Subject: Ground rod clamp for earthing installations

Hello,

We supply electrical contractors with earthing material and need our own ground rod clamp, to join a bare copper conductor to the top of a driven copper-bonded steel rod. We expect to sell 100,000 a year. It is a cheap product, bought by the box.

One size must cover rods sold as 5/8 to 3/4 inch under UL 467 or IEC 62561-2, which measure 14.2 to 17.3 mm. Conductors follow IEC 60228, from 6 mm² solid (2.8 mm across) to 70 mm² stranded (up to 11 mm). The rod's top and the conductor's end are both free when the joint is made.

The fitter works alone, in gloves, in a muddy pit, with a 14 mm spanner 200 mm long. He shouldn't need more than 100 N on it, or have to take anything off the clamp that he could drop. The joint must come undone with the same spanner, because the electrode is tested every few years.

Space is short. The clamp may take up 25 mm of the rod's length and measure 80 mm across the rod, opened ready to fit. Keep it under 150 g.

It then stays for thirty years in wet soil, concrete or an inspection pit, at -40 to +80 °C. A tug of 300 N on the conductor must not pull it out. With the 70 mm² conductor the joint has to carry an earth fault of 10 kA for one second.

We have a machine shop, presses, a forge, cold heading and thread rolling machines, a non-ferrous foundry and a plating line, and the usual suppliers of fasteners, strip, extrusions, springs and mouldings.

Regards,
Purchasing, earthing products

# The design

**What the joint has to do**

The clamp must press a soft copper conductor onto a copper-skinned rod and keep pressing for thirty years. The testing rules out welding and crimping, so this is a screwed joint. The hand force sets the torque: I choose 17 N m, which is 85 N on the 200 mm spanner.

Both rod and conductor have free ends, so the clamp can be a closed loop. I compare it with a U-bolt and saddle. Round a 17.3 mm rod, a U-bolt of 8 mm bar is already 33 mm wide. It needs two nuts tightened evenly, and it presses the conductor over little more than the bar's width unless the saddle is made long. A closed loop with one bolt has two pieces and one thing to turn, and it can be as long as the space allows. I take the loop.

**Which side the bolt presses**

The bolt could press on the conductor, with the rod in the far end of the loop. Its turning tip would then grind the strands and bear on only a few millimetres of them. I put the conductor in a V at the far end and let the bolt push the rod onto it. The conductor is then gripped along about 20 mm, and fault current passes straight from conductor to rod without needing the thread.

The V opens at 110 degrees. At 10 kN each flank pushes its leg outward with 10 / (2 tan 55°) = 3.5 kN; a 90 degree V would make that 5 kN. It would also lift an 11 mm conductor by 1.1 mm and make the loop taller.

**The window**

In this V the top of an 11 mm conductor is 12.2 mm above the point where the flanks would meet. A 17.3 mm rod brings the stack to 29.5 mm. I set the roof at 30.5 mm and the width at 19 mm. A sand-cast window can come out 0.65 mm small. With each wall 0.325 mm inward, the largest pair still has 0.26 mm of height to spare.

The smallest pair is a 14.2 mm rod on a 2.8 mm wire. The wire lies in the 2 mm root radius, and the stack stands 17.4 mm high. The awkward mix is the largest rod on the smallest wire: in the smallest window the rod clears the curved flanks by under 0.3 mm, so the wire can flatten by about 0.65 mm before the rod touches the body.

**Force, and the loop that carries it**

An M10 x 1.5 thread turns torque into force through 0.24 mm of lead plus about 7.3 mm times the friction in thread and tip. At a friction of 0.2, 17 N m gives 17,000 / 1.70 = 10 kN. A dry, rough thread at 0.25 gives 8.2 kN, and an oily one at 0.15 gives 13 kN.

Each leg is 5 mm thick and has a section of 107 mm² after draft and rounded edges, so the mean tension at 10 kN is only 47 MPa. Bending governs, because the loop tries to become longer and narrower. I estimate peaks of 230 MPa in the legs and 275 MPa at the V's root, still to be tested. The cast metal's proof stress is near 200 MPa, so the skin yields a little at the first tightening; at 13 kN the root would see about 360 MPa. This stays open: before release the loop needs thicker legs and root, or a stronger bronze. Legs of 4 mm would raise the bending stress by more than half for the same moment. I keep 5 mm for now and make the nose's outside keener than the V, 100 degrees against 110, so the flanks thicken toward the root. Below the root there is 6.7 mm.

The loop is also the spring. I estimate 0.10 mm of stretch at 10 kN. A steel rod grows less than bronze, but over 17.3 mm and 60 °C of warming the difference is 17.3 x 5e-6 x 60 = 0.005 mm, a small part of that stretch. Warming alone calls for no spring washer. The force lost as the copper creeps isn't shown, and has to be worked out before release. The thread's 3 degree lead angle is well inside its friction angle, so the bolt locks itself.

**Metals that can lie in wet soil**

Zinc-coated steel next to copper would lose its zinc and then rust. Brass under constant tension can crack in soil that holds ammonia. I choose CuAl10 bronze for the body and phosphor bronze for the bolt, both bare, so no coating can be scratched through.

**Making the body**

Forging a solid blank and piercing it would punch out 462 mm² x 22 mm, about 77 g of bronze, nearly as much as the finished body weighs. Sand casting leaves that hole open from the start, and at 100,000 a year the bodies can be moulded in clusters.

If the mould parted at mid-depth, the sand could form the window, but the window would need draft, and the conductor would bear on a ridge in the middle. I part the mould through the axes of bolt and rod instead and core the window straight through. Front and back then carry 1 degree of draft, and the band narrows from 22 mm at the parting to 21.5 mm at the outer faces of the legs. A small rib follows the parting up the boss.

The boss is 21 mm across, which leaves 5.5 mm round the thread, and it is blended into the shoulders. It is the heaviest place, so gate and feeder go there. A gate 8 mm across falls inside the 8.5 mm tap drill, and its stub needs no facing. The body is drilled, countersunk and tapped in a jig, then tumbled to take off the burr inside the window.

**The bolt**

Below the boss the bolt carries 10 kN on 58 mm², or 172 MPa. With an oily thread that becomes 224 MPa; an M8 would see 355 MPa, over half as much again. Above the boss, 17 N m gives 136 MPa of shear, equivalent to 236 MPa of tension. The wire's grade and temper are still to be chosen, with a proof stress above that. The boss holds 10 mm of thread, of which just over 9 mm is engaged on the largest pair.

The length under the head is 28 mm. The thread runs out just under 4 mm past the smallest pair, which leaves room for the copper to flatten. A 25 mm bolt would leave less than 1 mm. The head never reaches the boss, so it needs no bearing face. It is 14 mm across flats and 6.5 mm high. The bolt is cold headed from wire at the thread's pitch diameter, the hexagon is trimmed, and the thread is rolled.

**From packing to pit**

The factory washes both pieces, runs the bolt in to prove the thread, and packs them with the tip level with the roof. The fitter passes the loop over the cleaned rod, pushes the conductor into the V, tightens to 17 N m, pulls to check, and bends the conductor to its route. Nothing is bought in; rod and conductor are his.

**Check against the brief**

- Rods and conductors: met for fit, with 0.26 mm left on the largest pair in the smallest window. Grip on the 2.8 mm wire under the largest rod is to be tested.
- Spanner: met, 14 mm and 85 N.
- Alone, in gloves and mud: to be tried, with one hand holding loop and conductor while the other turns the bolt.
- Nothing to take off: met. With the window free, over 8 mm of thread is still engaged. Nothing stops a fitter from winding the bolt right out, though.
- Undone for testing: the bolt backs out with the same spanner, but the force this takes after years in wet soil is to be tested.
- Length on the rod: met, 22.6 mm over the ribs.
- Size across the rod, open: met, 71.3 mm from nose to bolt head.
- Mass: met, about 120 g (12 cm³ of body and 3 cm³ of bolt).
- Tug of 300 N: rod and conductor are each held on two sides, so even at a friction of 0.1 the joint resists 2 x 8.2 kN x 0.1 = 1.6 kN. To be tested at both ends of the conductor range.
- Fault of 10 kA: to be tested. I estimate 25 micro-ohm, so 0.25 V, under the 0.43 V at which copper contacts melt.
- Thirty years, -40 to +80 °C: to be tested. If the turning tip wears through the rod's copper skin, the bolt needs a swivelling pad that can't drop off its tip.
- Volume: casting in clusters and cold heading suit 100,000 a year; the foundry's output is to be tested.
- Price: not costed.

The weak spot is overtightening. An oily thread at 13 kN may leave the loop 0.02 mm longer, and more in a soft casting; a long spanner would do worse, and a plain one doesn't show when 17 N m is reached. The stronger loop must allow for this. A full 19.05 mm rod doesn't go in, and the closed loop can't be put on an uncut conductor.

design.py (build123d, millimetres) builds the pieces and their assembly, and ends with product, the parts list, where each made piece names the folder of its shop programs. Its other words: bodies: what moves as one, the first standing still; joints: a tree, each at 0 in the pose drawn; after: joints that move first; holds_by: the pair that keeps a setting, or hand, or load; order: each copy with the way it comes from, and how far; show: about six seconds of the product at work; stands: false if it is held, hung or bolted down; mounted: what a wall, door or bench holds; comes_out: pulls right out; prop: only held or worked on; yearly: how many are made in a year; spec: the ratings, loads, sizes and flows of such a product; tools: tool points with their payload; tolerances: datums, sizes and fits that matter, by piece.

FILE: design.py
"""Bronze ground rod clamp for 5/8 to 3/4 in rods and conductors up to 70 mm2."""
from math import ceil, radians, sin, tan

from build123d import *


BODY_MATERIAL = "bronze CuAl10"
BOLT_MATERIAL = "phosphor bronze"

# Loop: heights count from the point where the flanks of the V would meet
WIDTH = 29
DEPTH = 22
DRAFT = 1  # of front and back, each way from the parting through the axes of bolt and rod
EDGE_R = 1
NOSE_ANGLE = 100  # keener than the V, so that the flanks thicken toward the root
KNEE_Z = 5  # foot of the flat legs
SHOULDER_Z = 24.5  # top of the flat legs
SHOULDER_SLOPE = 56
ARCH_R = 14
CORNER_R = 3
NOSE_R = 3

# Window, cored straight through: takes a copper-bonded UL 467 rod of 14.2 to 17.3 on an IEC 60228 conductor
# of 2.8 to 11 (6 to 70 mm2); the largest pair stands 29.5 high in the V, the smallest 17.4
WINDOW_W = 19
V_ANGLE = 110
ROOF_Z = 30.5
FLANK_R = 13.5
ROOT_R = 2

# Boss
BOSS_D = 21
BOSS_Z = 39.5
CROWN = 12  # slope of its top, degrees
RIM_R = 1
FLARE_Z = 32.5  # below this it spreads into the shoulders
FLARE_D = 25
FLARE_R = 12
BLEND_R = 2.5
COLLAR_D = 14
COLLAR_TOP_D = 12
COLLAR_Z = 40.5
SINK_D = 10.5  # countersink of the thread
RIB_R = 1
RIB_BEND_R = 1.5
RIB_PROUD = 0.3  # of the face, at its top
RIB_SUNK = 0.1  # at its foot

THREAD_D = 10
PITCH = 1.5
BOLT_L = 28  # reaches 3.7 past the smallest pair
THREAD_END = 1.9  # below the head
NECK_D = THREAD_D - 0.65 * PITCH  # the blank that the thread is rolled on
TIP_D = 7.2
NECK_R = 0.4
HEAD_AF = 14
HEAD_D = 15.8  # over the blunt corners
HEAD_FACE_D = 13
HEAD_H = 6.5
HEAD_CHAMFER = 30
HEAD_TURN = 14

# What the clamp holds
ROD_D = 16
ROD_L = 70  # only the top of the rod
ROD_OUT = 25
ROD_END_D = 11.5
ROD_CHAMFER = 4
WIRE_D = 5.2  # 4 AWG solid
WIRE_TAIL = 10
WIRE_OUT = 3
WIRE_BEND_R = 8
WIRE_DROP = 50  # only the end of the conductor

HALF_V = radians(V_ANGLE / 2)
WIRE_Z = WIRE_D / 2 / sin(HALF_V)
ROD_Z = WIRE_Z + (WIRE_D + ROD_D) / 2
TIP_Z = ROD_Z + ROD_D / 2
LOWEST_TIP_Z = COLLAR_Z - (SINK_D - NECK_D) / 2 + THREAD_END - BOLT_L  # where the bolt runs out of thread
V_Z = WIRE_DROP - WIRE_Z  # the V above the floor


def window_profile():
    """Pointed oval: a round roof, and flanks that curve into the V."""
    with BuildSketch(Plane.XZ) as oval:
        with BuildLine():
            x = WINDOW_W / 2
            Polyline((-x, ROOF_Z - x), (-x, x / tan(HALF_V)), (0, 0), (x, x / tan(HALF_V)), (x, ROOF_Z - x))
            ThreePointArc((x, ROOF_Z - x), (0, ROOF_Z), (-x, ROOF_Z - x))
        make_face()
        fillet(oval.vertices().group_by(Axis.Y)[1], FLANK_R)
        fillet(oval.vertices().group_by(Axis.Y)[0], ROOT_R)
    return oval.sketch


def make_casting():
    """The body before it is drilled: a quarter, mirrored at the parting and at mid-depth."""
    slope = tan(radians(CROWN))
    with BuildPart() as boss:
        with BuildSketch(Plane.XZ) as section:
            r = BOSS_D / 2
            rim = (r, BOSS_Z - (r - COLLAR_D / 2) * slope)
            Polygon((0, SHOULDER_Z), (FLARE_D / 2, SHOULDER_Z), (r, FLARE_Z), rim, (COLLAR_D / 2, BOSS_Z),
                    (COLLAR_TOP_D / 2, COLLAR_Z), (0, COLLAR_Z), align=None)
            fillet(section.vertices().sort_by_distance((r, FLARE_Z))[0], FLARE_R)
            fillet(section.vertices().sort_by_distance(rim)[0], RIM_R)
        revolve(axis=Axis.Z, revolution_arc=-180)

    with BuildPart() as casting:
        # Loop, too deep at first, so that the boss blends into it all round
        with BuildSketch(Plane.XZ) as outline:
            with BuildLine():
                x = WIDTH / 2
                nose, peak = KNEE_Z - x / tan(radians(NOSE_ANGLE / 2)), SHOULDER_Z + x * tan(radians(SHOULDER_SLOPE))
                Polyline((-x, SHOULDER_Z), (-x, KNEE_Z), (0, nose), (x, KNEE_Z), (x, SHOULDER_Z), (0, peak), close=True)
            make_face()
            fillet(outline.vertices().sort_by(Axis.Y)[1:-1], CORNER_R)
            fillet(outline.vertices().sort_by(Axis.Y)[0], NOSE_R)
            fillet(outline.vertices().sort_by(Axis.Y)[-1], ARCH_R)
        extrude(amount=DEPTH)
        add(boss)
        fillet(casting.edges().sort_by_distance((0, -BOSS_D / 2, ROOF_Z))[0], BLEND_R)
        extrude(window_profile(), amount=DEPTH, mode=Mode.SUBTRACT)
        # Drafted front, with its edges rounded
        front = Plane.XZ.offset(DEPTH / 2).rotated((0, 0, DRAFT))
        split(bisect_by=front, keep=Keep.BOTTOM)
        fillet(casting.faces().filter_by(front).edges(), EDGE_R)
        split(bisect_by=Plane.YZ)
        mirror(about=Plane.YZ)
        # Rib along the parting: it rises out of the face and runs up the boss, over its rim and into the collar
        with BuildLine(Plane.YZ) as spine:
            y, z = RIB_R - RIB_PROUD - DEPTH / 2, BOSS_Z - RIB_R - RIB_PROUD
            FilletPolyline((RIB_R + RIB_SUNK - DEPTH / 2, ROOF_Z + EDGE_R + RIB_SUNK), (y, z), (y / 2, z - y / 2 * slope), radius=RIB_BEND_R)
        with BuildSketch(Plane(spine.line @ 0, z_dir=spine.line % 0)):
            Circle(RIB_R)
        sweep(path=spine.line)
        mirror(about=Plane.XZ)  # the back face and its rib are like the front
    return casting.part


def make_body():
    with BuildPart() as body:
        add(make_casting())
        # Tapped M10 x 1.5 - 6H through into the window, one diameter long
        with Locations((0, 0, COLLAR_Z)):
            CounterSinkHole(THREAD_D / 2, SINK_D / 2, depth=COLLAR_Z - SHOULDER_Z, counter_sink_angle=90)
    return body.part


def head_profile():
    """Half section of the head before its hexagon is trimmed, from the bearing face to the axis."""
    face, corner = HEAD_FACE_D / 2, HEAD_D / 2
    drop = (corner - face) * tan(radians(HEAD_CHAMFER))
    return [(face, 0), (corner, drop), (corner, HEAD_H - drop), (face, HEAD_H), (0, HEAD_H)]


def make_bolt():
    with BuildPart() as bolt:
        with BuildSketch(Plane.XZ) as section:
            r, neck = THREAD_D / 2, NECK_D / 2
            Polygon((0, -BOLT_L), (TIP_D / 2, -BOLT_L), (r, r - TIP_D / 2 - BOLT_L), (r, -THREAD_END), (neck, -THREAD_END),
                    (neck, 0), *head_profile(), align=None)
            fillet(section.vertices().sort_by_distance((neck, 0))[0], NECK_R)
        revolve(axis=Axis.Z)
        with BuildSketch():
            RegularPolygon(HEAD_AF / 2, 6, major_radius=False)
        extrude(amount=BOLT_L, both=True, mode=Mode.INTERSECT)
    return bolt.part


def make_ground_rod():
    with BuildPart() as rod:
        with BuildSketch(Plane.XZ.offset(DEPTH / 2 + ROD_OUT)):
            Circle(ROD_D / 2)
        extrude(amount=-ROD_L)
        skin = rod.faces().filter_by(GeomType.CYLINDER)[0]
        chamfer(rod.edges().sort_by(Axis.Y)[0], ROD_CHAMFER, (ROD_D - ROD_END_D) / 2, reference=skin)
    return rod.part


def make_conductor():
    with BuildPart() as conductor:
        with BuildLine(Plane.YZ) as route:
            tail, bend = DEPTH / 2 + WIRE_TAIL, -DEPTH / 2 - WIRE_OUT - WIRE_BEND_R
            FilletPolyline((tail, 0), (bend, 0), (bend, -WIRE_DROP), radius=WIRE_BEND_R)
        with BuildSketch(Plane.XZ.offset(-tail)):
            Circle(WIRE_D / 2)
        sweep(path=route.line)
    return conductor.part


if __name__ == "__main__":
    assembly = Compound(children=[
        Location((0, 0, V_Z)) * make_body(),  # Body-1
        Location((0, 0, V_Z + TIP_Z + BOLT_L), (0, 0, HEAD_TURN)) * make_bolt(),  # Bolt-1
        Location((0, 0, V_Z + ROD_Z)) * make_ground_rod(),  # Ground rod-1
        Location((0, 0, V_Z + WIRE_Z)) * make_conductor(),  # Conductor-1
    ])

SLACKENED = 720  # degrees of the bolt that free rod and conductor
BOLT_IN = round(360 * (LOWEST_TIP_Z - TIP_Z) / PITCH)
BOLT_OFF = 360 * ceil((COLLAR_Z - TIP_Z) / PITCH)
CLAMP_OFF = ROD_OUT + DEPTH + 2
WIRE_OFF = WIRE_TAIL + DEPTH + 2

product = {
    "name": "Bronze ground rod clamp",
    "yearly": 100000,
    "pieces": {
        "Body": {"folder": "body", "material": BODY_MATERIAL, "finish": "#bfa862 bronze",
                 "threads": [{"male": False, "d": THREAD_D, "pitch": PITCH, "from": [0, 0, COLLAR_Z], "to": [0, 0, ROOF_Z]}]},
        "Bolt": {"folder": "bolt", "material": BOLT_MATERIAL, "finish": "#dba57c bronze",
                 "threads": [{"male": True, "d": THREAD_D, "pitch": PITCH, "from": [0, 0, -BOLT_L], "to": [0, 0, -THREAD_END]}]},
        # Rod and conductor are the installer's; the rod's steel core and its copper skin are one piece
        "Ground rod": {"bought": "copper-bonded steel ground rod 16 mm", "material": "steel C45", "finish": "copper", "prop": True},
        "Conductor": {"bought": "bare solid copper conductor 4 AWG", "material": "copper", "finish": "copper", "prop": True},
    },
    "bodies": {"earth": ["Ground rod-1"], "clamp": ["Body-1"], "bolt": ["Bolt-1"], "conductor": ["Conductor-1"]},
    "joints": [
        {"name": "slip", "type": "slide", "on": "earth", "moves": "clamp", "at": [0, 0, V_Z + ROD_Z], "axis": [0, -1, 0],
         "range": [0, CLAMP_OFF], "after": {"screw": SLACKENED}, "comes_out": True, "holds_by": ["Bolt-1", "Ground rod-1"]},
        # The whole range is that of the clamp off the rod, in to the thread's run-out; on the drawn rod the bolt
        # stops at 0, and it backs out from there with the clamp in place
        {"name": "screw", "type": "screw", "on": "clamp", "moves": "bolt", "at": [0, 0, V_Z + COLLAR_Z], "axis": [0, 0, 1],
         "pitch": PITCH, "range": [BOLT_IN, BOLT_OFF], "after": {"slip": CLAMP_OFF}, "comes_out": True, "holds_by": ["Bolt-1", "Ground rod-1"]},
        {"name": "feed", "type": "slide", "on": "clamp", "moves": "conductor", "at": [0, 0, V_Z + WIRE_Z], "axis": [0, -1, 0],
         "range": [0, WIRE_OFF], "after": {"screw": SLACKENED}, "comes_out": True, "holds_by": ["Conductor-1", "Body-1"]},
    ],
    # The bolt comes started in the body and is only tightened last; the conductor goes in straight and is bent after
    "order": [
        {"put": ["Ground rod-1"]},
        {"put": ["Body-1"], "from": [0, -1, 0], "travel": CLAMP_OFF},
        {"put": ["Conductor-1"], "from": [0, -1, 0], "travel": ROD_OUT + WIRE_OFF},
        {"put": ["Bolt-1"], "from": [0, 0, 1], "travel": BOLT_L},
    ],
    "show": [
        {"move": {"screw": SLACKENED}, "seconds": 1.3},
        {"move": {"feed": WIRE_OFF}, "seconds": 0.7},
        {"move": {"slip": CLAMP_OFF}, "seconds": 0.8},
        {"move": {"slip": 0}, "seconds": 0.8},
        {"move": {"feed": 0}, "seconds": 0.8},
        {"move": {"screw": 0}, "seconds": 1.6},
    ],
    "tolerances": {"Body": {"general": "ISO 8062-3 DCTG 8"}},  # machine-moulded: the window within 0.65
    "stands": False,
    "mounted": ["Ground rod-1"],  # driven upright into the soil
    "spec": {
        # At earth potential; current and fault current (1 s) are those with a conductor of 70 mm2;
        # the tightened joint has about 25 micro-ohm, and drops 0.25 V in that fault
        "use": "outdoor, wet", "celsius": [-40, 80], "volts": 0, "amps": 200, "hz": 50, "ka": 10, "watts_lost": 1, "grams": 120,
        "mates": [["Body-1", "copper-bonded ground rod 14.2 to 17.3 mm (nominal 5/8 to 3/4 in)"],
                  ["Body-1", "conductor 6 to 70 mm2"], ["Bolt-1", "spanner 14"]],
        "swap": {"pull": [0, -1, 0], "grip": "Body-1", "release": "screw", "live": False, "tools": True},
        # The tightening torque, and the force with which it presses the conductor into the V at a friction of 0.2 in thread and tip
        "loads": [{"joint": "screw", "newton_metres": 17},
                  {"on": "Body-1", "newtons": 10000, "way": [0, 0, -1], "at": [0, 0, V_Z + WIRE_Z / 2]}],
    },
}
